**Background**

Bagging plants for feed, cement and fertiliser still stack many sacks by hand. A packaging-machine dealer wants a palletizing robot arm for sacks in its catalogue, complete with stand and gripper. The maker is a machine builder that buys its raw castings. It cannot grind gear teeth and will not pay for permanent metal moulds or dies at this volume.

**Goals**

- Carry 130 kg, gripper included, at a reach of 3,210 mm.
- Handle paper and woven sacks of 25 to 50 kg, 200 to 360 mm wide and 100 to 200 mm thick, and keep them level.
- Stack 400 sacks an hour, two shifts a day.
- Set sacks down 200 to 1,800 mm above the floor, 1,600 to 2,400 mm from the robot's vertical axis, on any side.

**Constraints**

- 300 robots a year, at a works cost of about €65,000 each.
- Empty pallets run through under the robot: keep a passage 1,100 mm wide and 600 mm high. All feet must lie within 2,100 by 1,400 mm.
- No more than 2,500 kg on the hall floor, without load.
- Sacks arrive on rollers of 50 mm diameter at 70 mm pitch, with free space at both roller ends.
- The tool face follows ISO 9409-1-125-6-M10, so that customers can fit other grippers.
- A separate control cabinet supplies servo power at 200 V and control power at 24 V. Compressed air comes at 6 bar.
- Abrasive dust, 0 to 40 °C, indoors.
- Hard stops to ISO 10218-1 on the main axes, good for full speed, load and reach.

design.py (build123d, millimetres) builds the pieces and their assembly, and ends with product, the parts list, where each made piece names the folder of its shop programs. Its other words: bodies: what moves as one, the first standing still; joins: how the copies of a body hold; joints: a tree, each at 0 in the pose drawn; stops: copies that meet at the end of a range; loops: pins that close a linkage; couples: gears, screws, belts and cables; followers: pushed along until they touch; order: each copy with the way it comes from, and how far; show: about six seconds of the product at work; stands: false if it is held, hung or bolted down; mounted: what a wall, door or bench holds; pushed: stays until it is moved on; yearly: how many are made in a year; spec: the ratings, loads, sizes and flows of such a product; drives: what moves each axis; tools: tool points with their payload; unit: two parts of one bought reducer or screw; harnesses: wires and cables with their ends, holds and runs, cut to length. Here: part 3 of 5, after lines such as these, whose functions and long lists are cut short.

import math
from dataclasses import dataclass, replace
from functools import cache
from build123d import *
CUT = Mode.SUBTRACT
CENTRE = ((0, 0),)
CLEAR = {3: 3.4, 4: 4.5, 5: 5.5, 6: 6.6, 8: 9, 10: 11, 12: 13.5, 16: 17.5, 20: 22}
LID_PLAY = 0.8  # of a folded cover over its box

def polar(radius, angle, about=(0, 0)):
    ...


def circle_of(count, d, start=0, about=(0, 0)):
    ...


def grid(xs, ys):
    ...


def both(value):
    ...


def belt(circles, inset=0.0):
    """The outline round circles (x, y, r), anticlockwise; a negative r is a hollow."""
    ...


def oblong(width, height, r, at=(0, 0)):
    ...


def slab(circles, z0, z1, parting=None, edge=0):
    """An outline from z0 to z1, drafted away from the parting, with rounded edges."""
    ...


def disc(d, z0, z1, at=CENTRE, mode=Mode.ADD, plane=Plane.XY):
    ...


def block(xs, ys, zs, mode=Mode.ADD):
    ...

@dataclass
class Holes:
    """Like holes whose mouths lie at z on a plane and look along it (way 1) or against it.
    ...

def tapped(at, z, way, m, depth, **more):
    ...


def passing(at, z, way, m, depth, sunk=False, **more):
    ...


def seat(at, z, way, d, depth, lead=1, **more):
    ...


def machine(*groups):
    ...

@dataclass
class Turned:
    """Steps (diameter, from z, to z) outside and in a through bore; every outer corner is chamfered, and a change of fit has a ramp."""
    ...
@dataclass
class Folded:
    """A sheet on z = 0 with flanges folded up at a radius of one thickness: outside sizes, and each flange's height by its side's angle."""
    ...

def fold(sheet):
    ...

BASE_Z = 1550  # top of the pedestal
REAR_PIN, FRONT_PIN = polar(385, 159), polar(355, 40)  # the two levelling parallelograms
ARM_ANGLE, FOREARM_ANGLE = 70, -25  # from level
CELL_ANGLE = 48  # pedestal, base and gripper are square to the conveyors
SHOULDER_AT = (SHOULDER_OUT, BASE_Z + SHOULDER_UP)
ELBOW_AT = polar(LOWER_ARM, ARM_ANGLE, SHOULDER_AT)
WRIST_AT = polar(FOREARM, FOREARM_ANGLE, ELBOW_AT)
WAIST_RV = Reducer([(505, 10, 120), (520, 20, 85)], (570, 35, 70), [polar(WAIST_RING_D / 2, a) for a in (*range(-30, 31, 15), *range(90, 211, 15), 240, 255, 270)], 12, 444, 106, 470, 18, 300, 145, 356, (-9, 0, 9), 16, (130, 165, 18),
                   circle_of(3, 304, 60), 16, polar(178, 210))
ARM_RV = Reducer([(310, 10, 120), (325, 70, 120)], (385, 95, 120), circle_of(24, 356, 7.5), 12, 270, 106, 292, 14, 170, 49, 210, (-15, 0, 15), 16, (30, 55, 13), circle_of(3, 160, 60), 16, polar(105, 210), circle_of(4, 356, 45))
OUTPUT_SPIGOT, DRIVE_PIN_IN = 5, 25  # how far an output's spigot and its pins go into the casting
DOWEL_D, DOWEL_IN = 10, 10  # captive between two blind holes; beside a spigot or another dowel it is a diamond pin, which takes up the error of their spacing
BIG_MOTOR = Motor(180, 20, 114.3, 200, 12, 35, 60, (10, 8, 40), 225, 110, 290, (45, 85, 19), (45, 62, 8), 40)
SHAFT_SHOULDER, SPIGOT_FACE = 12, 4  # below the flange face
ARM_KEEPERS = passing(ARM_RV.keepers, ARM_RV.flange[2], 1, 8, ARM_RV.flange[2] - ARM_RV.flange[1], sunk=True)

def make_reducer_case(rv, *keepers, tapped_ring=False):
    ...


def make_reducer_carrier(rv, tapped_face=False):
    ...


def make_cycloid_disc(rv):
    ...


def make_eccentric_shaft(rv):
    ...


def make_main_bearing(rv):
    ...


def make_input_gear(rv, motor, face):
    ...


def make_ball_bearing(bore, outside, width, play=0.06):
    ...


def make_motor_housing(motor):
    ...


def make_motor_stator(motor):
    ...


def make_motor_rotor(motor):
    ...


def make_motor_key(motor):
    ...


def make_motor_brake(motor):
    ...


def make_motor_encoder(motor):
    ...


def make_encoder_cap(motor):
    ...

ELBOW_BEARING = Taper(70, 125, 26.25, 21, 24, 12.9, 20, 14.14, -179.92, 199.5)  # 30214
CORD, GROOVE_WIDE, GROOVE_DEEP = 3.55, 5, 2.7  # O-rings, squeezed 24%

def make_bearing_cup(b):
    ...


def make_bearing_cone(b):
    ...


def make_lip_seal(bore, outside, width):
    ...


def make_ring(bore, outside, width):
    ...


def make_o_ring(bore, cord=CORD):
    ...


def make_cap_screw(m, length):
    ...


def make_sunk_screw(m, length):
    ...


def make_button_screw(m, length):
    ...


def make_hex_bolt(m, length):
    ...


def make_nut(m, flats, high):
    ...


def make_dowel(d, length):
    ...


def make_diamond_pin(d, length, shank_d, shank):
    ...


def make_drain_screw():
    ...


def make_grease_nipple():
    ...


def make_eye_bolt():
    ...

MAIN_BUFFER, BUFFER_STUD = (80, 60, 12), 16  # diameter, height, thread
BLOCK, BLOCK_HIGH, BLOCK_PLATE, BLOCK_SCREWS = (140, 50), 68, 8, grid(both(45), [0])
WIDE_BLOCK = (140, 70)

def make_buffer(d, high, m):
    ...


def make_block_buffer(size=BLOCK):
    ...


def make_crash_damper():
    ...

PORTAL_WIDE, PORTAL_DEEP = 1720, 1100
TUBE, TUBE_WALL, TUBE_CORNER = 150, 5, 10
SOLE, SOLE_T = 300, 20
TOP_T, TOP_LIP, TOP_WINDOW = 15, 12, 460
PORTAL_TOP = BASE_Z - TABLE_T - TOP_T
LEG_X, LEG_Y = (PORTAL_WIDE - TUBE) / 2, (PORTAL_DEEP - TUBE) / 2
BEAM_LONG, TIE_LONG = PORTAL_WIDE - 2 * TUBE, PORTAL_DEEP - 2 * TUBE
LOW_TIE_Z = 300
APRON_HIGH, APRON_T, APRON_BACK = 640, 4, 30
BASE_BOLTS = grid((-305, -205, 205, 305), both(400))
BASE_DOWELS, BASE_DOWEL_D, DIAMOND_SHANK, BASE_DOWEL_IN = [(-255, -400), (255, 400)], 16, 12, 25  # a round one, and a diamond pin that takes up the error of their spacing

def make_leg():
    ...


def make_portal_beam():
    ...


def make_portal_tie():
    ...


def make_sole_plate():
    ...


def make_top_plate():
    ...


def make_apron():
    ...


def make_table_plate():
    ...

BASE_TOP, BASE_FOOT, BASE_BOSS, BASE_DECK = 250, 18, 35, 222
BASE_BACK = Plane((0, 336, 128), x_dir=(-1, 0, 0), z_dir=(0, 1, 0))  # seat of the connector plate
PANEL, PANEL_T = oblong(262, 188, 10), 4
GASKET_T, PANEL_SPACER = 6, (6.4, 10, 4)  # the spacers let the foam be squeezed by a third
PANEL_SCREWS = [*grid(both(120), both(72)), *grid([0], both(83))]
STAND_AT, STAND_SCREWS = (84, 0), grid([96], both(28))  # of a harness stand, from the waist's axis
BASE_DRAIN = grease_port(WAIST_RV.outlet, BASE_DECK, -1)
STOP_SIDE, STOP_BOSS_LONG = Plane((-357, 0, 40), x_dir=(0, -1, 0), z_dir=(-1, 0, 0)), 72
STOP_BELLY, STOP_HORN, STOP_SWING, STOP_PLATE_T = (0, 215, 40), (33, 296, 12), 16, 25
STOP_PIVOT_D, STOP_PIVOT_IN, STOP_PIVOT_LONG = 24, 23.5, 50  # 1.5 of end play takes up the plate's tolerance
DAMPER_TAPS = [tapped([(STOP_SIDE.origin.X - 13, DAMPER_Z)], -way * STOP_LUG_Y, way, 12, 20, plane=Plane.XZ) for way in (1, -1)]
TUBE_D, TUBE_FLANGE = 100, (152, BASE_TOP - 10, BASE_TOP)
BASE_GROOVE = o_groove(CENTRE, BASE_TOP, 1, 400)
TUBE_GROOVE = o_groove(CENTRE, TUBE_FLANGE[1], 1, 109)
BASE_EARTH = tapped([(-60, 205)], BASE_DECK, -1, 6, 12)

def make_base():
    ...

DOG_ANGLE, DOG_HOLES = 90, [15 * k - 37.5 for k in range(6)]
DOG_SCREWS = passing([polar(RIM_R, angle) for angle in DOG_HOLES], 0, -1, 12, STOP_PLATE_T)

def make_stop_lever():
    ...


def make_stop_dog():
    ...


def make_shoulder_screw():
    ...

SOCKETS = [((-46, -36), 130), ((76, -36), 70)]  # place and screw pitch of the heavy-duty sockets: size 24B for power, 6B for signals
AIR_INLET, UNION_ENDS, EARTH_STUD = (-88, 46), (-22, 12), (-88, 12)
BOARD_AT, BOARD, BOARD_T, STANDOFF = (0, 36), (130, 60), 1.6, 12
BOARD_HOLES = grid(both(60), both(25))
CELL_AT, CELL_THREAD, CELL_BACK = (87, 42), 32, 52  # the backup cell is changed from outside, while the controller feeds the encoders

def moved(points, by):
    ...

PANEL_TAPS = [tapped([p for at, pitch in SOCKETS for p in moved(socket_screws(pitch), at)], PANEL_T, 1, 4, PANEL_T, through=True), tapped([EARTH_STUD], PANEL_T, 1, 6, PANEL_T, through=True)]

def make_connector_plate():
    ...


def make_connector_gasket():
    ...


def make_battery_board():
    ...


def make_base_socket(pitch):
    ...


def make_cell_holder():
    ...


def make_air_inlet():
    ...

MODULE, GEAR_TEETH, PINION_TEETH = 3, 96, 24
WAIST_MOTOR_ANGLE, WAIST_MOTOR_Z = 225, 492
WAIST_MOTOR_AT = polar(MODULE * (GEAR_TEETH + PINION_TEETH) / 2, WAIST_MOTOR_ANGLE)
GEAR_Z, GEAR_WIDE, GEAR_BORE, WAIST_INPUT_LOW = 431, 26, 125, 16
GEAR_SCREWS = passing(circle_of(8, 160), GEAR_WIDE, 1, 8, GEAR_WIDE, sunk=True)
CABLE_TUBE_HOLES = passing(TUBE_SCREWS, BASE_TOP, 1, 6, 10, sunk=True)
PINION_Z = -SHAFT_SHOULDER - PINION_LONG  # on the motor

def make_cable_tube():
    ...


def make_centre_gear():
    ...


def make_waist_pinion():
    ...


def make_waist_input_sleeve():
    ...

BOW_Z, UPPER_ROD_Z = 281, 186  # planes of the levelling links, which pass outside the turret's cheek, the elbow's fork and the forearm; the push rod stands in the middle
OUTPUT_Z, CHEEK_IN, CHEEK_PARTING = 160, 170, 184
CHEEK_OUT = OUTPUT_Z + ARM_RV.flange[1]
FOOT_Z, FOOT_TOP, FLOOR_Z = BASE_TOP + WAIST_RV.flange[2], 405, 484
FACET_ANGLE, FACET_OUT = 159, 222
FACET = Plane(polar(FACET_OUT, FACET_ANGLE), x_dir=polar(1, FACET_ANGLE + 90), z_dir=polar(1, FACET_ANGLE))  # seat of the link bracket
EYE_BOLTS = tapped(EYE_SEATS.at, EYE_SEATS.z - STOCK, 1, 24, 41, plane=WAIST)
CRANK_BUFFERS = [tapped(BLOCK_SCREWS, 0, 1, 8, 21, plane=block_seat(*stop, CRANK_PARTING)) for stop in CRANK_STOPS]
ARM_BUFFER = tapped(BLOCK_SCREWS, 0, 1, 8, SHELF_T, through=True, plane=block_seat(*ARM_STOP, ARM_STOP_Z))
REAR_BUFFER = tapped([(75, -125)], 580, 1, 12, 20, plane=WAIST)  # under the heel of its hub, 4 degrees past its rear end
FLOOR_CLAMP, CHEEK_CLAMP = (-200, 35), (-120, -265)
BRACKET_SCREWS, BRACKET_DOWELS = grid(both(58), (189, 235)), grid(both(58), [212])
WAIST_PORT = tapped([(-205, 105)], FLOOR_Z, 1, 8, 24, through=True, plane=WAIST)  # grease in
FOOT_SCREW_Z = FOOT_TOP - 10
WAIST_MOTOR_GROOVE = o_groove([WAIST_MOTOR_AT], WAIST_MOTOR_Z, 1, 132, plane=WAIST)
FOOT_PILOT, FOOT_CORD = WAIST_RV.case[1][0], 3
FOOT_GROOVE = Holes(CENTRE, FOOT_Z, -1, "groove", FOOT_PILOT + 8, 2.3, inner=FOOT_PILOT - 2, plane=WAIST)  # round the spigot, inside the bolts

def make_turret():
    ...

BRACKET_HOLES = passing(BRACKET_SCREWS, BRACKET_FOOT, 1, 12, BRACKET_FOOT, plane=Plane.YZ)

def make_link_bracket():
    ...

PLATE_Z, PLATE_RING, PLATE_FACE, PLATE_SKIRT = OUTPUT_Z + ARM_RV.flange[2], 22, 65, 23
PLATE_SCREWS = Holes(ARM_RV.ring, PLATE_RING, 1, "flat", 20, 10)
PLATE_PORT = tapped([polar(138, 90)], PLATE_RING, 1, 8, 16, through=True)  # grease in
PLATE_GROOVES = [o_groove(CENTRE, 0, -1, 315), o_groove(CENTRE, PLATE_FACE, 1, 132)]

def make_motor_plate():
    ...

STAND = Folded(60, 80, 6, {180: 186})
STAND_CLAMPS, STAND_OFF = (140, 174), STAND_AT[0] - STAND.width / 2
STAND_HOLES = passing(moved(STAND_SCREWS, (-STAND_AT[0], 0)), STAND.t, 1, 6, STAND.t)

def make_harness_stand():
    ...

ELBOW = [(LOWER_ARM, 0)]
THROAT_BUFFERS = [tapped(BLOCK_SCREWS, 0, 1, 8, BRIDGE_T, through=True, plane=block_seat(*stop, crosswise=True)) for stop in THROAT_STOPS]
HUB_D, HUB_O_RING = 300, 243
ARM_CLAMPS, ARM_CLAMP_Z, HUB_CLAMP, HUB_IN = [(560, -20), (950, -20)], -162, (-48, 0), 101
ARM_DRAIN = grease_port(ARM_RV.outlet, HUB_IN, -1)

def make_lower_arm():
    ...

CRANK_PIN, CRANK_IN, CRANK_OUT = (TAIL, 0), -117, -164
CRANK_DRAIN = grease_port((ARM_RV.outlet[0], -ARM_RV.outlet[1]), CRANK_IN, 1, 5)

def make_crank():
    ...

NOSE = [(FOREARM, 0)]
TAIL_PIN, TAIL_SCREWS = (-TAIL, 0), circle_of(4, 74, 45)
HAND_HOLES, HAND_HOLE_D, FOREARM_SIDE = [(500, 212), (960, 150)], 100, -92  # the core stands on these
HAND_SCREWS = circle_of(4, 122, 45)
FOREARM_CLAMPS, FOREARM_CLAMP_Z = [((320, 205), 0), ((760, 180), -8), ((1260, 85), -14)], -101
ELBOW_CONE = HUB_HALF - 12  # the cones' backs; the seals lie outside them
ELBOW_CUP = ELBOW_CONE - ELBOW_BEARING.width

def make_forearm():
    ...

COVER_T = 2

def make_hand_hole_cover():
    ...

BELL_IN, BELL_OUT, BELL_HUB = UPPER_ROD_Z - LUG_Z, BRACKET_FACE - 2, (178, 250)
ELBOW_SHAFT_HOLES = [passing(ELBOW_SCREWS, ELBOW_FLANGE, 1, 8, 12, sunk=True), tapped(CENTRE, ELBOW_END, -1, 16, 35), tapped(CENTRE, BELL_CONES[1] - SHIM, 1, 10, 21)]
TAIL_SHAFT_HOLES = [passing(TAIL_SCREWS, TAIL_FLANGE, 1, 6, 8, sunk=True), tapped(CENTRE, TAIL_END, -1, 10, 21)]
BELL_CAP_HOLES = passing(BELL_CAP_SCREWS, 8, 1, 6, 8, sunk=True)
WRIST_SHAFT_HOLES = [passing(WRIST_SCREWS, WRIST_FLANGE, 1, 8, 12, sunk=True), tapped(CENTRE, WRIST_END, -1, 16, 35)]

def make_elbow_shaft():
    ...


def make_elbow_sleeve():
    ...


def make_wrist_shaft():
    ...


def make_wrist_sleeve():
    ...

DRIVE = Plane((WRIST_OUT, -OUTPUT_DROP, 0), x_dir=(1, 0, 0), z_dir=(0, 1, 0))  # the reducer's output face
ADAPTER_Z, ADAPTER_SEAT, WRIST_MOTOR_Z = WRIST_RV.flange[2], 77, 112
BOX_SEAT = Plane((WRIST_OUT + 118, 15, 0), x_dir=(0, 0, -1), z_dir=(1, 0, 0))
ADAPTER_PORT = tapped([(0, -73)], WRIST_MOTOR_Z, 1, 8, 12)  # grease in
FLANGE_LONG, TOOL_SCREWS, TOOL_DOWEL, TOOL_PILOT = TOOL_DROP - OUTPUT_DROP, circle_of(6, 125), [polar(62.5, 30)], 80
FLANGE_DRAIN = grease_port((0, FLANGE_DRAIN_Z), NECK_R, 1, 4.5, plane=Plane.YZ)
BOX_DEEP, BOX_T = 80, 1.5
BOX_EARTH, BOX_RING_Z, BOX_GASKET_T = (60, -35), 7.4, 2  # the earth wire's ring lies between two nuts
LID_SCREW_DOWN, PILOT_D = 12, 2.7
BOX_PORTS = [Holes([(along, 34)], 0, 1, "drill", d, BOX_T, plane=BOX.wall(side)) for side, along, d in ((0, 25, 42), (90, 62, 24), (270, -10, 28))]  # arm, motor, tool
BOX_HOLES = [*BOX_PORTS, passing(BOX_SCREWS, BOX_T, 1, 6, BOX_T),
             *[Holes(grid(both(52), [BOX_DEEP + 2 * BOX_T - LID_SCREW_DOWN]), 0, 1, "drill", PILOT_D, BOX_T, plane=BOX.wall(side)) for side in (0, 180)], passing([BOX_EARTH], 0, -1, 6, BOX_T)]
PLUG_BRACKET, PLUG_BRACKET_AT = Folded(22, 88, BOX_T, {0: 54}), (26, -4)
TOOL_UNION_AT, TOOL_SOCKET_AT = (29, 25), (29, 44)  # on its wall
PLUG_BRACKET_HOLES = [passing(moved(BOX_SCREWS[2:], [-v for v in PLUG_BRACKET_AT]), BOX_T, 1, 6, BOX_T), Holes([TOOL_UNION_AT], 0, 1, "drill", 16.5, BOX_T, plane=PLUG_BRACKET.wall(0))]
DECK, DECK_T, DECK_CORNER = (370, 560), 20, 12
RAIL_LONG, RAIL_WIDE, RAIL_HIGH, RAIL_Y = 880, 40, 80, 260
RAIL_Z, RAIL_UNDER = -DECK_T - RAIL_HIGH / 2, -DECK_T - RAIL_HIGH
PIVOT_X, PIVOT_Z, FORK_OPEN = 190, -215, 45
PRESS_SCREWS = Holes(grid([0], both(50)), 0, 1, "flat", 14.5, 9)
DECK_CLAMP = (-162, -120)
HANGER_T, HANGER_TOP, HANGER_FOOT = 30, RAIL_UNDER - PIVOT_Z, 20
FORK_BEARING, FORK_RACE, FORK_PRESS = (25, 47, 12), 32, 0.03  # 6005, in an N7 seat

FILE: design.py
# A fork is built shut, about its shaft: x outward, y up, z along the shaft.
LEVER_Z, LEVER_T, LEVER_HUB, EAR, TINE_BAR_AT, LEG_IN = 175, 15, 30, (7.5, 85), (50, -250), 58
GUIDE_X = 16  # the side guide's back; set for the widest sack, it lies on the levers' toes
LEVER = [(*TINE_BAR_AT, 26), (80, -228, 22), (72, -55, 30), (78, 42, -38), (*EAR, 17), (-25, 40, -15), (0, 0, LEVER_HUB), (LEG_IN - 30, -85, -30), (LEG_IN - 20, -192, -20), (GUIDE_X + 5, -217, 5), (GUIDE_X + 5, -267, 5)]
SHAFT_D, SHAFT_SEAT, SHAFT_END = 30, RAIL_Y - HANGER_T / 2, 305
JOURNAL_D, JOURNAL_END, SYNC_SEAT_D = FORK_BEARING[0] + 0.01, SHAFT_SEAT + FORK_BEARING[2] + 2, FORK_BEARING[0] - 0.02  # k6 in the bearing
FORK_SHAFT = Turned([(SYNC_SEAT_D, -SHAFT_END, -JOURNAL_END), (JOURNAL_D, -JOURNAL_END, -SHAFT_SEAT), (SHAFT_D, *both(SHAFT_SEAT)), (JOURNAL_D, SHAFT_SEAT, JOURNAL_END), (SYNC_SEAT_D, JOURNAL_END, SHAFT_END)], edge=0.5)
# A 50 kg sack in a full swing puts 105 N m on each sync crank and 1.9 kN in the rod. The slit hub grips with 190 N m, so it has no play
SYNC_Z, SYNC_T, SYNC_R, SYNC_ANGLES = 289.5, 25, 60, (-131, 86)  # right fork, left fork
SYNC_HUB, SYNC_BACK, SYNC_SLIT = 24, 34, 2
SYNC_KEY, KEY_SUNK, SYNC_KEYWAY = (8, 7, 25), 4, FORK_BEARING[0] / 2 + 3.3  # DIN 6885
TINES, TINE_D, TINE_LOW, TINE_TIP, TINE_BEND = range(-210, 211, 70), 12, -60, -222, 24
TINE_BAR_D, TINE_BAR_HALF, HOLDER_D, HOLDER_LONG = 30, 232, 46, 26
# Each side guide is carried by two bars, which slide in slit clamps on the levers: 408 between the guides as drawn, and down to 168.
GUIDE_BAR_D, GUIDE_BAR_Y, GUIDE_TRAVEL = 20, -95, 120
GUIDE_CLAMP_X, GUIDE_CLAMP_LONG, GUIDE_CLAMP_HIGH, GUIDE_CLAMP_T, GUIDE_SLIT = 80, 70, 60, 35, 2
GUIDE_BAR_Z, GUIDE_BAR_END = LEVER_Z - (LEVER_T + GUIDE_CLAMP_T) / 2, GUIDE_CLAMP_X + GUIDE_CLAMP_LONG / 2 + GUIDE_TRAVEL
MOUNT_SCREWS, PINCH_SCREWS = grid(both(12), [20]), grid(both(20), [-20])  # along the bar from the clamp's middle, and above its axis
CROSS_PIN, CROSS_PIN_LONG, PIN_SPRING = 8, 50, 0.06  # coiled pins, drawn solid and nearly as fitted
SPIGOT_D = 16  # of the pins in the levers' ears and the sync cranks


def across(angle):
    """The plane whose z points from a fork's shaft at an angle, and whose y runs along the shaft."""
    return Plane((0, 0, 0), x_dir=polar(1, angle + 90), z_dir=polar(1, angle))


FORK_SHAFT_HOLES = Holes(grid([0], both(LEVER_Z)), SHAFT_D / 2, 1, "ream", CROSS_PIN, SHAFT_D, through=True, plane=across(180))
KEY_SEATS = [Plane((*polar(SYNC_SEAT_D / 2 - KEY_SUNK, angle), z), x_dir=(0, 0, 1), z_dir=polar(1, angle)) for z, angle in zip((SYNC_Z, -SYNC_Z), SYNC_ANGLES)]  # one shaft serves both forks
LEVER_PINS = [Holes(CENTRE, LEVER_HUB, 1, "ream", CROSS_PIN, LEVER_HUB + 28, plane=across(180)), Holes([(-TINE_BAR_AT[1], 0)], -GUIDE_X, 1, "ream", CROSS_PIN, TINE_BAR_AT[0] - GUIDE_X + 28, plane=across(180))]
LEVER_BORES = [*[seat([at], LEVER_T / 2, 1, d, LEVER_T, 0.5, through=True) for at, d in (((0, 0), SHAFT_D + 0.05), (TINE_BAR_AT, TINE_BAR_D + 0.1), (EAR, SPIGOT_D))],
               passing(moved(MOUNT_SCREWS, (GUIDE_CLAMP_X, GUIDE_BAR_Y)), LEVER_T / 2, 1, 8, LEVER_T)]
TINE_BAR_HOLES = [Holes(grid([0], TINES), TINE_BAR_D / 2, 1, "drill", TINE_D + 0.2, TINE_BAR_D, through=True, plane=across(90)),
                  Holes(grid([0], TINES), TINE_BAR_D / 2, 1, "drill", CLEAR[8], TINE_BAR_D / 2 - 2, plane=across(0)),
                  Holes(grid([0], both(LEVER_Z)), TINE_BAR_D / 2, 1, "ream", CROSS_PIN, TINE_BAR_D, through=True, plane=across(180))]
HOLDER = Turned([(HOLDER_D, *both(HOLDER_LONG / 2))], [(TINE_BAR_D + 0.15, *both(HOLDER_LONG / 2))])
HOLDER_HOLES = [Holes(CENTRE, HOLDER_D / 2, 1, "drill", TINE_D + 0.2, HOLDER_D, through=True, plane=across(90)), tapped(CENTRE, HOLDER_D / 2, 1, 8, 10, through=True, plane=across(0))]
SYNC_CRANK = [(0, 0, SYNC_HUB), (SYNC_R, 0, 18), (0, 0, SYNC_HUB), *oblong(2 * SYNC_BACK, 2 * SYNC_HUB, 4)[2:]]
SYNC_BORES = [Holes([at], SYNC_T / 2, 1, "ream", d, SYNC_T, through=True) for at, d in (((0, 0), FORK_BEARING[0]), ((SYNC_R, 0), SPIGOT_D))]
SYNC_CLAMP = [passing([(21, 0)], SYNC_HUB, 1, 10, SYNC_HUB, plane=across(90)), tapped([(21, 0)], -SYNC_HUB, -1, 10, SYNC_HUB, through=True, plane=across(90))]
GUIDE = Folded(480, 206, 2, {0: 22, 90: 22, 180: 22, 270: 22})
GUIDE_MID = -175
# Rib, bar and clamp are built with z along the bar and x up; a rib's z = 0 lies on the guide's back.
RIB, RIB_WIDE, RIB_T, RIB_SOCKET, RIB_SCREWS = (-126, 16), 30, 12, 4, (-30, -112)
RIB_HOLES = [seat(CENTRE, RIB_T, 1, GUIDE_BAR_D, RIB_SOCKET, 0.5), passing(CENTRE, 0, -1, 8, RIB_T, sunk=True), tapped(grid(RIB_SCREWS, [0]), 0, -1, 6, RIB_T, through=True)]
GUIDE_HOLES = passing(grid(both(GUIDE_BAR_Z), [GUIDE_BAR_Y + x - GUIDE_MID for x in RIB_SCREWS]), 0, -1, 6, GUIDE.t)
GUIDE_BAR = Turned([(GUIDE_BAR_D - 0.07, RIB_T - RIB_SOCKET, GUIDE_BAR_END - GUIDE_X)], edge=1)
GUIDE_BAR_TAPS = [tapped(CENTRE, z, way, 8, 26) for z, way in zip(GUIDE_BAR.outside[0][1:], (-1, 1))]
MOUNT_TAPS = tapped(MOUNT_SCREWS, GUIDE_CLAMP_T / 2, 1, 8, 20, plane=Plane.ZX)
PINCH_HOLES = [passing(PINCH_SCREWS, -GUIDE_CLAMP_T / 2, -1, 6, GUIDE_CLAMP_T / 2, plane=Plane.ZX), tapped(PINCH_SCREWS, GUIDE_CLAMP_T / 2, 1, 6, GUIDE_CLAMP_T / 2, through=True, plane=Plane.ZX)]
GUIDE_CLAMP_BORE = seat(CENTRE, GUIDE_CLAMP_LONG / 2, 1, GUIDE_BAR_D, GUIDE_CLAMP_LONG, 0.5, through=True)


def make_sync_key():
    wide, high, long = SYNC_KEY
    with BuildPart() as key:
        with BuildSketch():
            SlotOverall(long, wide)
        extrude(amount=high)
    return key.part


def make_fork_shaft():
    with BuildPart() as shaft:
        revolve(FORK_SHAFT.section())
        machine(FORK_SHAFT_HOLES)
        add([plane.location * make_sync_key() for plane in KEY_SEATS], mode=CUT)
    return shaft.part


def make_swing_lever():
    with BuildPart() as lever:
        extrude(belt(LEVER), LEVER_T / 2, both=True)
        machine(*LEVER_BORES, *LEVER_PINS)
    return lever.part


def make_tine_bar():
    with BuildPart() as bar:
        disc(TINE_BAR_D, *both(TINE_BAR_HALF))
        machine(*TINE_BAR_HOLES)
    return bar.part


def make_tine_holder():
    with BuildPart() as holder:
        revolve(HOLDER.section())
        machine(*HOLDER_HOLES)
    return holder.part


TINE_TOP, TINE_CHAMFER = 26, 2


def make_tine():
    with BuildPart() as tine:
        with BuildLine():
            FilletPolyline((0, TINE_TOP), (0, TINE_LOW), (TINE_TIP, TINE_LOW), radius=TINE_BEND)
        with BuildSketch(Plane.XZ.offset(-TINE_TOP)):
            Circle(TINE_D / 2)
        sweep()
        chamfer([face.edge() for face in tine.faces().filter_by(GeomType.PLANE)], TINE_CHAMFER)
    return tine.part


def make_side_guide():
    with BuildPart() as guide:
        fold(GUIDE)
        machine(GUIDE_HOLES)
    return guide.part


def make_guide_rib():
    with BuildPart() as rib:
        block(RIB, both(RIB_WIDE / 2), (0, RIB_T))
        machine(*RIB_HOLES)
    return rib.part


def make_guide_bar():
    with BuildPart() as bar:
        revolve(GUIDE_BAR.section())
        machine(*GUIDE_BAR_TAPS)
    return bar.part

def make_guide_clamp():
    with BuildPart() as clamp:
        Box(GUIDE_CLAMP_HIGH, GUIDE_CLAMP_T, GUIDE_CLAMP_LONG)
        machine(GUIDE_CLAMP_BORE, MOUNT_TAPS, *PINCH_HOLES)
        block((-GUIDE_CLAMP_HIGH, 0), both(GUIDE_SLIT / 2), both(GUIDE_CLAMP_LONG), CUT)
    return clamp.part


def make_sync_crank():
    with BuildPart() as crank:
        extrude(belt(SYNC_CRANK), SYNC_T / 2, both=True)
        machine(*SYNC_BORES, *SYNC_CLAMP)
        block((0, SYNC_KEYWAY), both(SYNC_KEY[0] / 2), both(SYNC_T), CUT)
        block((-SYNC_BACK, 0), both(SYNC_SLIT / 2), both(SYNC_T), CUT)
    return crank.part


# The sync rod crosses from above the left shaft to below the right one, so that the forks move together.
SYNC_RIGHT = polar(SYNC_R, SYNC_ANGLES[0] + FORK_OPEN, (PIVOT_X, PIVOT_Z))
SYNC_LEFT = polar(SYNC_R, 180 - SYNC_ANGLES[1] - FORK_OPEN, (-PIVOT_X, PIVOT_Z))
SYNC_SPAN = math.dist(SYNC_LEFT, SYNC_RIGHT)
SYNC_SLOPE = math.degrees(math.atan2(SYNC_RIGHT[1] - SYNC_LEFT[1], SYNC_RIGHT[0] - SYNC_LEFT[0]))
BALL_BORE, BALL_D, BALL_WIDE, ROD_END_LONG, ROD_END_THREAD, LOCK_NUT = 12, 22.23, 16, 54, 33, (12, 18, 6)  # ISO 12240-4 rod ends, series K
SYNC_ROD_D, SYNC_HALF = 18, round(SYNC_SPAN / 2) - 32
SYNC_TAPS = [tapped(CENTRE, way * SYNC_HALF, way, 12, 28) for way in (1, -1)]
# A pin stands with its collar on z = 0. A screw and a thick washer clamp the ball on it
COLLAR_D, BALL_STEP, THICK_WASHERS = 26, 2, {6: (6.4, 17, 3), 8: (8.4, 23, 4)}  # DIN 6340
SYNC_COLLAR = 4
SYNC_ROD_Z = SYNC_Z + SYNC_T / 2 + SYNC_COLLAR + BALL_WIDE / 2


def ball_pin(spigot_d, spigot, collar):
    return Turned([(spigot_d, -spigot, 0), (COLLAR_D, 0, collar - BALL_STEP), (16, collar - BALL_STEP, collar), (BALL_BORE - 0.02, collar, collar + BALL_WIDE - 0.3)], edge=0.4)


def pin_tap(pin, way, m):
    return tapped(CENTRE, pin.outside[-1][2] if way > 0 else pin.outside[0][1], way, m, 2 * m)


SYNC_PIN = ball_pin(SPIGOT_D + 0.03, SYNC_T - 1, SYNC_COLLAR)
SYNC_PIN_TAPS = [pin_tap(SYNC_PIN, 1, 6)]


def make_sync_pin():
    with BuildPart() as pin:
        revolve(SYNC_PIN.section())
        machine(*SYNC_PIN_TAPS)
    return pin.part


def make_sync_rod():
    with BuildPart() as rod:
        disc(SYNC_ROD_D, *both(SYNC_HALF))
        machine(*SYNC_TAPS)
    return rod.part


def make_rod_end():
    with BuildPart() as end:
        disc(32, -6, 6, plane=Plane.XZ)
        fillet(end.edges().filter_by(GeomType.CIRCLE), 1.8)
        disc(BALL_BORE, -ROD_END_LONG, -13.5)
        Sphere(BALL_D / 2 + 0.03, mode=CUT)
    return end.part


def make_rod_end_ball():
    with BuildPart() as ball:
        Sphere(BALL_D / 2)
        disc(2 * BALL_D, *both(BALL_WIDE / 2), mode=Mode.INTERSECT, plane=Plane.XZ)
        disc(BALL_BORE, *both(BALL_WIDE), mode=CUT, plane=Plane.XZ)
    return ball.part


# Two ISO 21287 cylinders, 63 x 125, float between the levers' ears and push the forks shut; x runs from the rear eye.
# At their rated force they hold with 534 N m; swung at full speed and reach, a sack of 25 kg pushes back with 141 N m, one of 50 kg with 256, one of 70 kg with 350.
CYLINDER_BORE, STROKE, PISTON_ROD, CYLINDER_CAP, CYLINDER_TUBE, CAP_LONG = 63, 125, 16, 75.5, 74.5, 16.4
CLEVIS_BORE, CLEVIS, CLEVIS_FREE, BARREL_START = 16, 40, 21, 32  # the rear eye, MP4 of ISO 15552
BARREL_END, ROD_SHOULDER, PISTON = BARREL_START + 49 + STROKE, 8, (BARREL_START + CAP_LONG, BARREL_START + 49 - CAP_LONG)
EAR_OPEN = polar(math.hypot(*EAR), math.degrees(math.atan2(EAR[1], EAR[0])) + FORK_OPEN, (PIVOT_X, PIVOT_Z))
CYLINDER_Y, CYLINDER_LONG, ROD_EYE_LONG = 144, 2 * EAR_OPEN[0], 50  # with its lock nut and an ISO 8139 rod eye, M12x1.25, it is 270 from pin to pin; the thread sets the rest
CYLINDER_PORTS, PORT_LONG = [(BARREL_START + CAP_LONG / 2, 50), (BARREL_END - CAP_LONG / 2, 62)], 18  # the elbows' places along the barrel, and their heights
SWITCH_SLOTS = [(x, CYLINDER_TUBE / 2, 18) for x in (BARREL_END - 32, BARREL_START + 32)]  # forks shut, forks open
EAR_GAP, CLEVIS_PLAY = LEVER_Z - LEVER_T / 2 - CYLINDER_Y, 0.2  # from a lever's inner face to its cylinder's axis
CLEVIS_SEAT = [EAR_GAP + side for side in both(CLEVIS / 2 + CLEVIS_PLAY)]
BARREL_PIN = Turned([(SPIGOT_D - 0.02, 1 - LEVER_T, 0), (COLLAR_D, 0, CLEVIS_SEAT[0]), (CLEVIS_BORE - 0.05, *CLEVIS_SEAT)], edge=0.4)
PISTON_PIN = ball_pin(SPIGOT_D - 0.02, LEVER_T - 1, EAR_GAP - BALL_WIDE / 2)
BARREL_PIN_TAPS, PISTON_PIN_TAPS = ([pin_tap(pin, -1, 8), pin_tap(pin, 1, m)] for pin, m in ((BARREL_PIN, 8), (PISTON_PIN, 6)))


def make_barrel_pin():
    with BuildPart() as pin:
        revolve(BARREL_PIN.section())
        machine(*BARREL_PIN_TAPS)
    return pin.part


def make_piston_pin():
    with BuildPart() as pin:
        revolve(PISTON_PIN.section())
        machine(*PISTON_PIN_TAPS)
    return pin.part


def make_fork_cylinder():
    rear, front = BARREL_START + CAP_LONG, BARREL_END - CAP_LONG
    with BuildPart() as barrel:
        disc(2 * CLEVIS_BORE, *both(CLEVIS / 2))
        block((0, CLEVIS_FREE), both(CLEVIS_BORE), both(CLEVIS / 2))
        for x0, x1, size in ((CLEVIS_FREE, BARREL_START, CYLINDER_TUBE), (BARREL_START, rear, CYLINDER_CAP), (rear, front, CYLINDER_TUBE), (front, BARREL_END, CYLINDER_CAP)):
            add(Plane.YZ.location * slab(oblong(size, size, 7), x0, x1))
        for x, high in CYLINDER_PORTS:  # one-way flow controls with push-in elbows
            disc(14, -high - 7, 0, [(x, 0)], plane=Plane.XZ)
            disc(11, x - PORT_LONG, x, [(high, 0)], plane=Plane.YZ)
        disc(CYLINDER_BORE, rear, front, mode=CUT, plane=Plane.YZ)
        disc(PISTON_ROD + 0.1, front, BARREL_END, mode=CUT, plane=Plane.YZ)
        disc(CLEVIS_BORE, *both(CLEVIS), mode=CUT)
        with Locations(*SWITCH_SLOTS):
            add(make_cylinder_switch(), mode=CUT)
    return barrel.part


def make_fork_piston():
    shank = CYLINDER_LONG - ROD_EYE_LONG
    with BuildPart() as rod:  # with its lock nut and rod eye
        disc(CYLINDER_BORE - 0.1, *PISTON, plane=Plane.YZ)
        disc(PISTON_ROD, PISTON[0], BARREL_END + ROD_SHOULDER, plane=Plane.YZ)
        disc(BALL_BORE, BARREL_END, shank, plane=Plane.YZ)
        add(Plane.YZ.offset(shank - LOCK_NUT[2]).location * make_nut(*LOCK_NUT))
        disc(17.5, shank, CYLINDER_LONG - 14.5, plane=Plane.YZ)
        disc(32, -6, 6, [(CYLINDER_LONG, 0)])
        with Locations((CYLINDER_LONG, 0)):
            Sphere(BALL_D / 2 + 0.03, mode=CUT)
    return rod.part


def make_cylinder_switch():
    with BuildPart() as switch:
        block(both(14), (0, 5), both(3))
        block(both(14), (-2, 0), both(1.5))
        block(both(14), (-4, -2), both(2.5))
    return switch.part


# The hold-down is a guided cylinder, 25 x 160, under the deck; z = 0 is its top.
PRESS_BODY, PRESS_STROKE, PRESS_YOKE, PRESS_GUIDES = 230, 160, (-252, -238), grid([0], both(32))
PRESS_PORTS, PRESS_STUB = (-30, -205), 36
PAD, PAD_T = (160, 400), 10
PAD_SCREWS = passing(grid([0], both(48)), 0, -1, 8, PAD_T, sunk=True)


def make_press_cylinder():
    with BuildPart() as body:
        add(slab(oblong(42, 120, 5), -PRESS_BODY, 0))
        disc(11, -PRESS_STUB, 0, [(0, z) for z in PRESS_PORTS], plane=Plane.YZ)
        disc(25, -45 - PRESS_STROKE, -25, mode=CUT)
        disc(12.1, -PRESS_BODY, -50, mode=CUT)
        disc(16.1, -PRESS_BODY, -8, PRESS_GUIDES, CUT)
        disc(8, -18, 0, PRESS_SCREWS.at, CUT)
    return body.part


def make_press_yoke():
    with BuildPart() as yoke:
        add(slab(oblong(42, 120, 5), *PRESS_YOKE))
        disc(16, PRESS_YOKE[1], -10, PRESS_GUIDES)
        disc(12, PRESS_YOKE[1], -25)
        disc(24.9, -45, -25)
        disc(8, *PRESS_YOKE, PAD_SCREWS.at, CUT)
    return yoke.part


def make_press_pad():
    with BuildPart() as pad:
        extrude(belt(oblong(*PAD, 20)), PAD_T)
        machine(PAD_SCREWS)
    return pad.part


# The valve box stands on a tray across the rails
TRAY_X = -330
TRAY = Folded(200, 2 * RAIL_Y + RAIL_WIDE, BOX_T, {0: 20, 180: 20})
HOOD_Y, HOOD_HIGH = 95, 86
HOOD = Folded(TRAY.width - 2 * BOX_T - LID_PLAY, 290, BOX_T, {0: HOOD_HIGH - 3, 90: HOOD_HIGH - 3, 180: HOOD_HIGH - 3, 270: HOOD_HIGH - 3})
VALVES_AT, VALVE_SCREWS = (10, 150), grid(both(52), both(55))
VALVE_PORTS = grid((22, 40), (-40, 0, 40))
VALVE_INPUTS, VALVE_STUB = grid([-30], both(25)), 14
VALVE_FEEDS = [(x, -75, 16) for x in both(22)]  # signals, air
TRAY_WINDOW = oblong(92, 104, 8, (VALVES_AT[0] + 3, VALVES_AT[1]))
TRAY_SCREWS = passing(grid(both(70), both(RAIL_Y)), TRAY.t, 1, 8, TRAY.t)
HOOD_SCREW_UP = 13
TRAY_HOLES = [TRAY_SCREWS, passing(moved(VALVE_SCREWS, VALVES_AT), 0, -1, 6, TRAY.t),
              *[Holes(grid([way * (HOOD_Y + y) for y in both(110)], [HOOD_SCREW_UP]), 0, 1, "drill", 4, TRAY.t, plane=TRAY.wall(side)) for side, way in ((0, 1), (180, -1))]]
HOOD_PORT = Holes([(0, 45)], 0, 1, "drill", 28, BOX_T, plane=HOOD.wall(90))
HOOD_SCREWS = [Holes(grid(both(110), [HOOD_HIGH - HOOD_SCREW_UP]), 0, 1, "drill", PILOT_D, BOX_T, plane=HOOD.wall(side)) for side in (0, 180)]


def make_valve_tray():
    with BuildPart() as tray:
        fold(TRAY)
        extrude(belt(TRAY_WINDOW), TRAY.t, mode=CUT)
        machine(*TRAY_HOLES)
    return tray.part


def make_valve_hood():
    with BuildPart() as hood:
        fold(HOOD)
        machine(HOOD_PORT, *HOOD_SCREWS)
    return hood.part


def make_valve_terminal():
    with BuildPart() as terminal:
        add(slab(oblong(120, 126, 4), 0, 28))
        for y in (-40, 0, 40):  # three double-solenoid valves, which keep their place without power
            block(both(52), (y - 14, y + 14), (28, 60))
        disc(11, -VALVE_STUB, 0, [*VALVE_PORTS, *VALVE_INPUTS])
        disc(14, 60, -VALVE_FEEDS[0][1], [(x, z) for x, _, z in VALVE_FEEDS], plane=Plane.XZ)
        disc(6, 0, 14, VALVE_SCREWS, CUT)
    return terminal.part


# ---------------------------------------------------------------- where each group stands

FLIP = Rot(180, 0, 0)
UP, DOWN, RIGHT, LEFT, FORE = (0, 0, 1), (0, 0, -1), (0, -1, 0), (0, 1, 0), (1, 0, 0)


def side_view(at, angle=0):
    return Pos(at[0], 0, at[1]) * Rot(90, 0, 0) * Rot(0, 0, angle)


def lift(z):
    return Pos(0, 0, z)


def turn(angle):
    return Rot(0, 0, angle)


def spot(frame, *point):
    return [round(v, 3) for v in (frame * Pos(*point)).position]


def way(frame, *direction):
    return [round(v, 6) for v in (frame * Pos(*(direction or UP))).position - frame.position]


CELL = turn(CELL_ANGLE)
ON_BASE = CELL * lift(BASE_Z)
ON_PANEL = ON_BASE * BASE_BACK.location * lift(PANEL_SPACER[2])
ON_BOARD = ON_PANEL * Pos(*BOARD_AT, -STANDOFF) * FLIP
ON_WAIST = lift(BASE_Z)
ON_TURRET = side_view(SHOULDER_AT)
ON_ARM = side_view(SHOULDER_AT, ARM_ANGLE)
ON_CRANK = side_view(SHOULDER_AT, FOREARM_ANGLE + 180)
ON_FOREARM = side_view(ELBOW_AT, FOREARM_ANGLE)
ON_BELL = side_view(ELBOW_AT)
ON_WRIST = side_view(WRIST_AT)
ON_BRACKET = ON_TURRET * turn(FACET_ANGLE) * Pos(FACET_OUT, 0)
STANDS = [ON_WAIST * Pos(*STAND_AT, WAIST_MOTOR_Z), ON_BASE * turn(-90) * Pos(*STAND_AT, BASE_DECK) * FLIP]
ON_STOP = ON_BASE * STOP_SIDE.location
ON_DOG = ON_WAIST * turn(DOG_ANGLE) * lift(FOOT_Z - STOP_PLATE_T)
BLOCKS = [frame * holes.plane.location for frame, buffers in ((ON_TURRET, [ARM_BUFFER, *CRANK_BUFFERS]), (ON_ARM, THROAT_BUFFERS)) for holes in buffers]
ON_ELBOW = ON_ARM * Pos(ELBOW[0])
ON_NOSE = ON_FOREARM * Pos(NOSE[0])
ON_TAIL = ON_FOREARM * Pos(TAIL_PIN)
ON_DRIVE = ON_WRIST * DRIVE.location
ON_BOX = ON_WRIST * BOX_SEAT.location
ON_PLUGS = ON_BOX * Pos(*PLUG_BRACKET_AT, BOX_T)
ON_PLUG_WALL = ON_PLUGS * PLUG_BRACKET.wall(0).location
AIR_UNIONS = [ON_PANEL * Pos(*AIR_INLET, PANEL_T), ON_PLUG_WALL * Pos(*TOOL_UNION_AT, -BOX_T) * FLIP]
ON_LID = ON_BOX * lift(BOX_DEEP + 2 * BOX_T) * FLIP
ON_GRIPPER = ON_DRIVE * lift(-FLANGE_LONG) * CELL
ON_TRAY = ON_GRIPPER * Pos(TRAY_X, 0, -DECK_T)
ON_HOOD = ON_TRAY * Pos(0, HOOD_Y, HOOD_HIGH) * FLIP
ON_VALVES = ON_TRAY * Pos(*VALVES_AT, TRAY.t)
ON_PRESS = ON_GRIPPER * lift(-DECK_T)
ON_PAD = ON_PRESS * lift(PRESS_YOKE[0] - PAD_T)
ON_SYNC = ON_GRIPPER * side_view(SYNC_LEFT, SYNC_SLOPE) * lift(SYNC_ROD_Z)
CHEEKS = [ON_TURRET, ON_TURRET * Rot(0, 180, 0)]  # right: shoulder drive; left: crank drive
# Waist, shoulder, crank and flange: each reducer's case and carrier, and its motor
CASES = [ON_WAIST * lift(BASE_TOP), *[cheek * lift(OUTPUT_Z) for cheek in CHEEKS], ON_DRIVE]
CARRIERS = [ON_BASE * lift(BASE_TOP), ON_ARM * lift(OUTPUT_Z), ON_CRANK * FLIP * lift(OUTPUT_Z), ON_DRIVE * CELL]
PLATES = [cheek * lift(PLATE_Z) for cheek in CHEEKS]
MOTORS = [ON_WAIST * Pos(*WAIST_MOTOR_AT, WAIST_MOTOR_Z) * turn(270), *[plate * lift(PLATE_FACE) for plate in PLATES], ON_DRIVE * lift(WRIST_MOTOR_Z) * turn(90)]
GEAR_TURN = turn(WAIST_MOTOR_ANGLE + 180 / GEAR_TEETH)
# Two eyes each: bowed link, upper rod, push rod
EYES = [ON_TURRET * Pos(*REAR_PIN, BOW_Z), ON_BELL * Pos(*REAR_PIN, BOW_Z), ON_BELL * Pos(*FRONT_PIN, UPPER_ROD_Z) * FLIP, ON_WRIST * Pos(*FRONT_PIN, UPPER_ROD_Z), ON_CRANK * Pos(CRANK_PIN), ON_TAIL]
FORKS = [ON_GRIPPER * turn(side) * side_view((PIVOT_X, PIVOT_Z), FORK_OPEN) for side in (0, 180)]  # right, left
LEVERS = [fork * lift(z) for fork in FORKS for z in both(LEVER_Z)]
HOLDERS = [fork * Pos(*TINE_BAR_AT, z) for fork in FORKS for z in TINES]
GUIDES = [fork * Plane((GUIDE_X, GUIDE_MID, 0), x_dir=(0, 0, -1), z_dir=(1, 0, 0)).location * lift(-GUIDE.t) for fork in FORKS]
RIBS = [fork * Pos(GUIDE_X, GUIDE_BAR_Y, z) * Plane.YZ.location for fork in FORKS for z in both(GUIDE_BAR_Z)]
GUIDE_CLAMPS = [rib * lift(GUIDE_CLAMP_X - GUIDE_X) * face for rib, face in zip(RIBS, (FLIP, Pos()) * 2)]  # y points to the lever
HANGERS = [ON_GRIPPER * turn(side) * side_view((x, PIVOT_Z)) * lift(SHAFT_SEAT) for x0 in (PIVOT_X, -PIVOT_X) for side, x in ((0, x0), (180, -x0))]
PISTON_PINS, BARREL_PINS = ([fork * Pos(EAR) * face * lift(LEVER_T / 2 - LEVER_Z) for face in faces] for fork, faces in zip(FORKS, ((FLIP, Pos()), (Pos(), FLIP))))  # near, far
SYNC_CRANKS = [fork * lift(z) * turn(angle) for fork, z, angle in zip(FORKS, (SYNC_Z, -SYNC_Z), SYNC_ANGLES)]
SYNC_ENDS = [ON_SYNC * Pos(SYNC_SPAN, 0) * turn(180), ON_SYNC]
SYNC_EYES = [end * Plane((0, 0, 0), x_dir=(0, -1, 0), z_dir=(-1, 0, 0)).location for end in SYNC_ENDS]
BALLS = [*SYNC_ENDS, *[pin * lift(EAR_GAP) for pin in PISTON_PINS]]
PIN_ENDS = {6: [ball * lift(BALL_WIDE / 2) for ball in BALLS], 8: [*[pin * lift(-LEVER_T) * FLIP for pin in PISTON_PINS + BARREL_PINS], *[pin * lift(CLEVIS_SEAT[1]) for pin in BARREL_PINS]]}
CYLINDERS = [ON_GRIPPER * side_view((-EAR_OPEN[0], EAR_OPEN[1])) * lift(z) for z in (CYLINDER_Y, -CYLINDER_Y)]  # near, far
END_PLATES = [ON_GRIPPER * turn(side) * Pos(RAIL_LONG / 2, 0, RAIL_Z) * Plane.YZ.location for side in (0, 180)]
HAND_COVERS = [ON_FOREARM * Pos(*at, FOREARM_SIDE) * FLIP for at in HAND_HOLES]
STAND_WALLS = [stand * STAND.wall(180).location for stand in STANDS]
SMALL_CLAMPS = [*[wall * Pos(0, up) * turn(90) for wall, up in zip(STAND_WALLS[::-1], STAND_CLAMPS)], ON_WAIST * Pos(*FLOOR_CLAMP, FLOOR_Z),
                ON_TURRET * Pos(*CHEEK_CLAMP, CHEEK_OUT - 2), ON_TURRET * Pos(*CHEEK_CLAMP, 2 - CHEEK_OUT) * FLIP,
                STAND_WALLS[0] * Pos(0, STAND_CLAMPS[0], -STAND.t) * FLIP * turn(90), ON_ARM * Pos(*HUB_CLAMP, HUB_IN) * FLIP, ON_GRIPPER * Pos(DECK_CLAMP)]
LARGE_CLAMPS = [*[ON_ARM * Pos(*at, ARM_CLAMP_Z) * FLIP for at in ARM_CLAMPS], *[ON_FOREARM * Pos(*at, FOREARM_CLAMP_Z) * turn(along) * FLIP for at, along in FOREARM_CLAMPS]]
CLAMPS = dict(enumerate(SMALL_CLAMPS + LARGE_CLAMPS, 1))
CLAMP_KINDS = {"Waist clamp": (1, 2), "Trunk clamp": (3,), "Harness clamp": (6, 7, 8), "Branch clamp": (4, 5), "Conduit clamp": (9, 10, 11, 12, 13)}
GROMMETS = [ON_BOX * port.seats()[0] for port in BOX_PORTS] + [ON_HOOD * HOOD_PORT.seats()[0]]
SWITCHES = [cylinder * Pos(at) for cylinder, at in zip(CYLINDERS, SWITCH_SLOTS)]


def on(frames, holes, up=0):
    return [frame * at for frame in (frames if isinstance(frames, list) else [frames]) for at in holes.seats(up)]


def pair(frame, z):
    """Two places, back to back, z each side of a frame's middle."""
    return [frame * lift(z), frame * FLIP * lift(z)]


def grooved(frames, groove, cord=CORD):
    return on(frames, groove, cord / 2 - groove.depth)


def discs_of(rv, carrier):
    return [carrier * Pos(side * rv.throw, 0, z) for z, side in zip(rv.discs, (1, -1))]


def shafts_of(rv, carrier):
    return [carrier * Pos(at) for at in circle_of(3, rv.cranks_d)]


def copies(piece, places):
    return [place * piece for place in places]


if __name__ == "__main__":
    assembly = Compound(children=[
        *copies(make_sole_plate(), [CELL * Pos(at) for at in grid(both(LEG_X), both(LEG_Y))]),  # Sole plate
        *copies(make_leg(), [CELL * Pos(*at, SOLE_T) for at in grid(both(LEG_X), both(LEG_Y))]),  # Leg
        *copies(make_portal_beam(), [CELL * Pos(-BEAM_LONG / 2, y, PORTAL_TOP - TUBE / 2) * Rot(0, 90, 0) for y in both(LEG_Y)]),  # Portal beam
        *copies(make_portal_tie(), [CELL * Pos(x, TIE_LONG / 2, z) * Rot(90, 0, 0) for x, z in grid(both(LEG_X), (LOW_TIE_Z, PORTAL_TOP - TUBE / 2))]),  # Portal tie
        *copies(make_apron(), [CELL * turn(side) * Pos(0, PORTAL_DEEP / 2 - APRON_BACK, PORTAL_TOP - TUBE - APRON_HIGH / 2) * Rot(90, 0, 0) for side in (180, 0)]),  # Apron
        CELL * lift(PORTAL_TOP) * make_top_plate(),  # Top plate-1
        CELL * lift(PORTAL_TOP + TOP_T) * make_table_plate(),  # Table plate-1

        ON_BASE * make_base(),  # Base-1
        ON_BASE * Pos(*BASE_DOWELS[0], -BASE_DOWEL_IN) * make_dowel(BASE_DOWEL_D, 60),  # Base dowel-1
        ON_BASE * Plane((*BASE_DOWELS[1], -BASE_DOWEL_IN), x_dir=BASE_DOWELS[1]).location * make_diamond_pin(BASE_DOWEL_D, 60, DIAMOND_SHANK, BASE_DOWEL_IN),  # Diamond pin-1
        ON_STOP * lift(0.2) * turn(STOP_SWING) * make_stop_lever(),  # Stop lever-1
        ON_STOP * lift(-STOP_PIVOT_IN) * make_shoulder_screw(),  # Stop pivot-1
        *copies(make_crash_damper(), [at for holes in DAMPER_TAPS for at in on(ON_BASE, holes)]),  # Crash damper
        ON_DOG * make_stop_dog(),  # Stop dog-1
        *copies(make_cap_screw(12, 45), on(ON_DOG, DOG_SCREWS)),  # Dog screw
        *copies(make_ring(21, 37, 3), [ON_BASE * Pos(*at, BASE_BOSS) for at in BASE_BOLTS]),  # Base washer
        *copies(make_hex_bolt(20, 65), [ON_BASE * Pos(*at, BASE_BOSS + 3) for at in BASE_BOLTS]),  # Base bolt
        ON_BASE * BASE_BACK.location * make_connector_gasket(),  # Connector gasket-1
        *copies(make_ring(*PANEL_SPACER), [ON_BASE * BASE_BACK.location * Pos(at) for at in PANEL_SCREWS]),  # Panel spacer
        ON_PANEL * make_connector_plate(),  # Connector plate-1
        *copies(make_button_screw(6, 16), [ON_PANEL * Pos(*at, PANEL_T) for at in PANEL_SCREWS]),  # Panel screw
        ON_PANEL * Pos(*SOCKETS[0][0], PANEL_T) * make_base_socket(SOCKETS[0][1]),  # Power socket-1
        ON_PANEL * Pos(*SOCKETS[1][0], PANEL_T) * make_base_socket(SOCKETS[1][1]),  # Signal socket-1
        *copies(make_cap_screw(4, 8), on(ON_PANEL, PANEL_TAPS[0], 4)),  # Socket screw
        *copies(make_air_inlet(), AIR_UNIONS),  # Air inlet
        *copies(make_nut(16, 19, 2.5), [union * lift(-wall - 2.5) for union, wall in zip(AIR_UNIONS, (PANEL_T, BOX_T))]),  # Inlet nut
        ON_PANEL * Pos(*CELL_AT, PANEL_T) * make_cell_holder(),  # Cell holder-1
        ON_PANEL * Pos(*CELL_AT, -5) * turn(30) * make_nut(CELL_THREAD, 36, 5),  # Holder nut-1
        *copies(make_button_screw(6, 12), [ON_PANEL * Pos(*EARTH_STUD, PANEL_T), *on(ON_BASE, BASE_EARTH, 1.7)]),  # Earth screw
        ON_BOX * Pos(BOX_EARTH) * FLIP * make_button_screw(6, 16),  # Earth stud-1
        *copies(make_ring(6.4, 11, 0.7), [ON_PANEL * Pos(*EARTH_STUD, -1.7), *on(ON_BASE, BASE_EARTH, 1), ON_BOX * Pos(*BOX_EARTH, BOX_T)]),  # Earth lock washer
        *copies(make_nut(6, 10, 5.2), [ON_PANEL * Pos(*EARTH_STUD, -6.9), *[ON_BOX * Pos(*BOX_EARTH, z) for z in (BOX_T + 0.7, BOX_RING_Z + 1)]]),  # Earth nut
        ON_BOARD * make_battery_board(),  # Battery board-1
        *copies(make_nut(3, 5.5, STANDOFF), [ON_BOARD * Pos(*at, -STANDOFF) for at in BOARD_HOLES]),  # Board standoff
        *copies(make_cap_screw(3, 8), [ON_BOARD * Pos(*at, BOARD_T) for at in BOARD_HOLES]),  # Board screw
        *copies(make_cap_screw(3, 8), [ON_PANEL * Pos(*at, PANEL_T) for at in moved(BOARD_HOLES, BOARD_AT)]),  # Standoff screw
        ON_BASE * make_cable_tube(),  # Cable tube-1
        *copies(make_sunk_screw(6, 20), on(ON_BASE, CABLE_TUBE_HOLES) + on(ON_BELL * lift(BELL_HUB[1]), BELL_CAP_HOLES) + on(ON_TAIL, TAIL_SHAFT_HOLES[0])),  # Sunk screw M6
        *copies(make_o_ring(BASE_GROOVE.inner), grooved(ON_BASE, BASE_GROOVE)),  # Base O-ring
        *copies(make_o_ring(TUBE_GROOVE.inner), grooved(ON_BASE, TUBE_GROOVE)),  # Tube O-ring

        CASES[0] * make_reducer_case(WAIST_RV, tapped_ring=True),  # Waist reducer case-1
        CARRIERS[0] * make_reducer_carrier(WAIST_RV),  # Waist reducer carrier-1
        *copies(make_cycloid_disc(WAIST_RV), discs_of(WAIST_RV, CARRIERS[0])),  # Waist cycloid disc
        *copies(make_eccentric_shaft(WAIST_RV), shafts_of(WAIST_RV, CARRIERS[0])),  # Waist eccentric shaft
        *copies(make_main_bearing(WAIST_RV), [CARRIERS[0] * lift(z) for z in WAIST_RV.rows]),  # Waist main bearing
        CASES[0] * lift(10) * make_lip_seal(WAIST_RV.output_d, WAIST_RV.pins_d, 6),  # Waist reducer seal-1
        *copies(make_ball_bearing(*WAIST_RV.input_bearing), [CARRIERS[0] * lift(z) for z in (WAIST_INPUT_LOW, WAIST_RV.length - WAIST_RV.input_bearing[2])]),  # Waist input bearing
        CASES[0] * GEAR_TURN * make_waist_input_sleeve(),  # Waist input gear-1
        *copies(make_cap_screw(16, 130), [carrier * Pos(*at, rv.length) for carrier, rv in zip(CARRIERS, (WAIST_RV, ARM_RV, ARM_RV)) for at in rv.bolts]),  # Carrier screw
        *copies(make_dowel(ARM_RV.dowel_d + PIN_SPRING, 60), [carrier * Pos(*at, -DRIVE_PIN_IN) for carrier, rv in zip(CARRIERS, (WAIST_RV, ARM_RV, ARM_RV)) for at in rv.dowels]),  # Drive pin
        ON_WAIST * lift(GEAR_Z) * GEAR_TURN * make_centre_gear(),  # Centre gear-1
        *copies(make_sunk_screw(8, 40), on(ON_WAIST * lift(GEAR_Z) * GEAR_TURN, GEAR_SCREWS)),  # Gear screw
        MOTORS[0] * lift(PINION_Z) * make_waist_pinion(),  # Waist pinion-1

        ON_TURRET * make_turret(),  # Turret-1
        *copies(make_o_ring(FOOT_PILOT, FOOT_CORD), grooved(ON_TURRET, FOOT_GROOVE, FOOT_CORD)),  # Turret O-ring
        *copies(make_cap_screw(12, 100), [ON_WAIST * Pos(*at, FOOT_SCREW_Z) for at in WAIST_RV.ring]),  # Turret screw
        ON_WAIST * lift(WAIST_MOTOR_Z - 12) * make_lip_seal(TUBE_D, 120, 12),  # Tube seal-1

        *copies(make_eye_bolt(), on(ON_TURRET, EYE_BOLTS)),  # Lifting eye
        *copies(make_buffer(*MAIN_BUFFER), on(ON_TURRET, REAR_BUFFER)),  # Main buffer
        BLOCKS[0] * make_block_buffer(WIDE_BLOCK),  # Arm buffer-1
        *copies(make_block_buffer(), BLOCKS[1:3]),  # Crank buffer
        *copies(make_block_buffer(), BLOCKS[3:]),  # Block buffer
        *copies(make_cap_screw(8, 25), [buffer * Pos(*at, BLOCK_PLATE) for buffer in BLOCKS for at in BLOCK_SCREWS]),  # Buffer screw
        *copies(make_grease_nipple(), on(ON_TURRET, WAIST_PORT) + on(PLATES, PLATE_PORT) + on(ON_DRIVE, ADAPTER_PORT)),  # Grease nipple
        *copies(make_drain_screw(), on(ON_BASE, BASE_DRAIN[1]) + on(ON_ARM, ARM_DRAIN[1]) + on(ON_CRANK, CRANK_DRAIN[1]) + on(ON_GRIPPER, FLANGE_DRAIN[1])),  # Drain screw
        ON_BRACKET * make_link_bracket(),  # Link bracket-1
        *copies(make_cap_screw(12, 40), on(ON_BRACKET, BRACKET_HOLES)),  # Bracket screw
        ON_TURRET * FACET.location * Pos(*BRACKET_DOWELS[0], -DOWEL_IN) * make_dowel(DOWEL_D, 2 * DOWEL_IN),  # Bracket dowel-1
        ON_TURRET * FACET.location * Pos(*BRACKET_DOWELS[1], -DOWEL_IN) * make_diamond_pin(DOWEL_D, 2 * DOWEL_IN, DOWEL_D, DOWEL_IN),  # Short diamond pin-1
        *copies(make_harness_stand(), STANDS),  # Harness stand

        *copies(make_reducer_case(ARM_RV, ARM_KEEPERS), CASES[1:3]),  # Arm reducer case
        *copies(make_sunk_screw(8, 40), on(CASES[1:3], ARM_KEEPERS)),  # Case screw
        *copies(make_reducer_carrier(ARM_RV), CARRIERS[1:3]),  # Arm reducer carrier
        *copies(make_cycloid_disc(ARM_RV), [at for carrier in CARRIERS[1:3] for at in discs_of(ARM_RV, carrier)]),  # Arm cycloid disc
        *copies(make_eccentric_shaft(ARM_RV), [at for carrier in CARRIERS[1:3] for at in shafts_of(ARM_RV, carrier)]),  # Arm eccentric shaft
        *copies(make_main_bearing(ARM_RV), [carrier * lift(z) for carrier in CARRIERS[1:3] for z in ARM_RV.rows]),  # Arm main bearing
        *copies(make_lip_seal(ARM_RV.output_d, ARM_RV.pins_d, 8), [case * lift(10) for case in CASES[1:3]]),  # Arm reducer seal
        *copies(make_ball_bearing(*ARM_RV.input_bearing), [carrier * lift(ARM_RV.length - ARM_RV.input_bearing[2]) for carrier in CARRIERS[1:3]]),  # Arm input bearing
        *copies(make_input_gear(ARM_RV, BIG_MOTOR, ARM_RV.flange[2] + PLATE_FACE), CASES[1:3]),  # Arm input gear
        *copies(make_o_ring(HUB_O_RING), [carrier * lift(CORD / 2 - GROOVE_DEEP) for carrier in CARRIERS[1:3]]),  # Hub O-ring
        *copies(make_motor_plate(), PLATES),  # Motor plate
        *copies(make_o_ring(PLATE_GROOVES[0].inner), grooved(PLATES, PLATE_GROOVES[0])),  # Plate O-ring
        *copies(make_cap_screw(12, 60), on(PLATES, PLATE_SCREWS, -PLATE_SCREWS.depth)),  # Ring screw
        *copies(make_o_ring(WAIST_MOTOR_GROOVE.inner), grooved(ON_TURRET, WAIST_MOTOR_GROOVE) + grooved(PLATES, PLATE_GROOVES[1])),  # Motor O-ring
        *copies(make_motor_housing(BIG_MOTOR), MOTORS[:3]),  # Main motor housing
        *copies(make_motor_stator(BIG_MOTOR), MOTORS[:3]),  # Main motor stator
        *copies(make_motor_rotor(BIG_MOTOR), MOTORS[:3]),  # Main motor rotor
        *copies(make_motor_key(BIG_MOTOR), MOTORS[:3]),  # Main motor key
        *copies(make_ball_bearing(*BIG_MOTOR.bearing), [motor * lift(z) for motor in MOTORS[:3] for z in (6, BIG_MOTOR.shield)]),  # Main motor bearing
        *copies(make_lip_seal(*BIG_MOTOR.seal), [motor * lift(-SPIGOT_FACE) for motor in MOTORS[:3]]),  # Main motor seal
        *copies(make_motor_brake(BIG_MOTOR), MOTORS[:3]),  # Main motor brake
        *copies(make_motor_encoder(BIG_MOTOR), MOTORS[:3]),  # Main motor encoder
        *copies(make_encoder_cap(BIG_MOTOR), MOTORS[:3]),  # Main motor cap
        *copies(make_cap_screw(12, 35), [motor * Pos(*at, BIG_MOTOR.flange) for motor in MOTORS[:3] for at in BIG_MOTOR.bolts]),  # Motor screw

        ON_ARM * make_lower_arm(),  # Lower arm-1
        ON_CRANK * make_crank(),  # Crank-1
        ON_FOREARM * make_forearm(),  # Forearm-1
        *copies(make_hand_hole_cover(), HAND_COVERS),  # Hand hole cover
        *copies(make_button_screw(6, 12), [cover * Pos(*at, COVER_T) for cover in HAND_COVERS for at in HAND_SCREWS] + on(STANDS[0], STAND_HOLES) + on(ON_BOX, BOX_HOLES[3])[:2] + on(ON_PLUGS, PLUG_BRACKET_HOLES[0]) + on(ON_TRAY, TRAY_HOLES[1]) + on(STANDS[1], STAND_HOLES)),  # Cover screw
        ON_ELBOW * make_elbow_shaft(),  # Elbow shaft-1
        ON_ELBOW * make_elbow_sleeve(),  # Elbow sleeve-1
        *copies(make_bearing_cup(ELBOW_BEARING), pair(ON_FOREARM, ELBOW_CUP)),  # Elbow bearing cup
        *copies(make_bearing_cone(ELBOW_BEARING), pair(ON_ELBOW, ELBOW_CUP)),  # Elbow bearing cone
        *copies(make_lip_seal(90, 125, 10), pair(ON_FOREARM, ELBOW_CONE + 1)),  # Elbow seal
        ON_NOSE * make_wrist_shaft(),  # Wrist shaft-1
        ON_NOSE * make_wrist_sleeve(),  # Wrist sleeve-1
        *copies(make_sunk_screw(8, 30), on(ON_ELBOW, ELBOW_SHAFT_HOLES[0]) + on(ON_NOSE, WRIST_SHAFT_HOLES[0])),  # Shaft screw
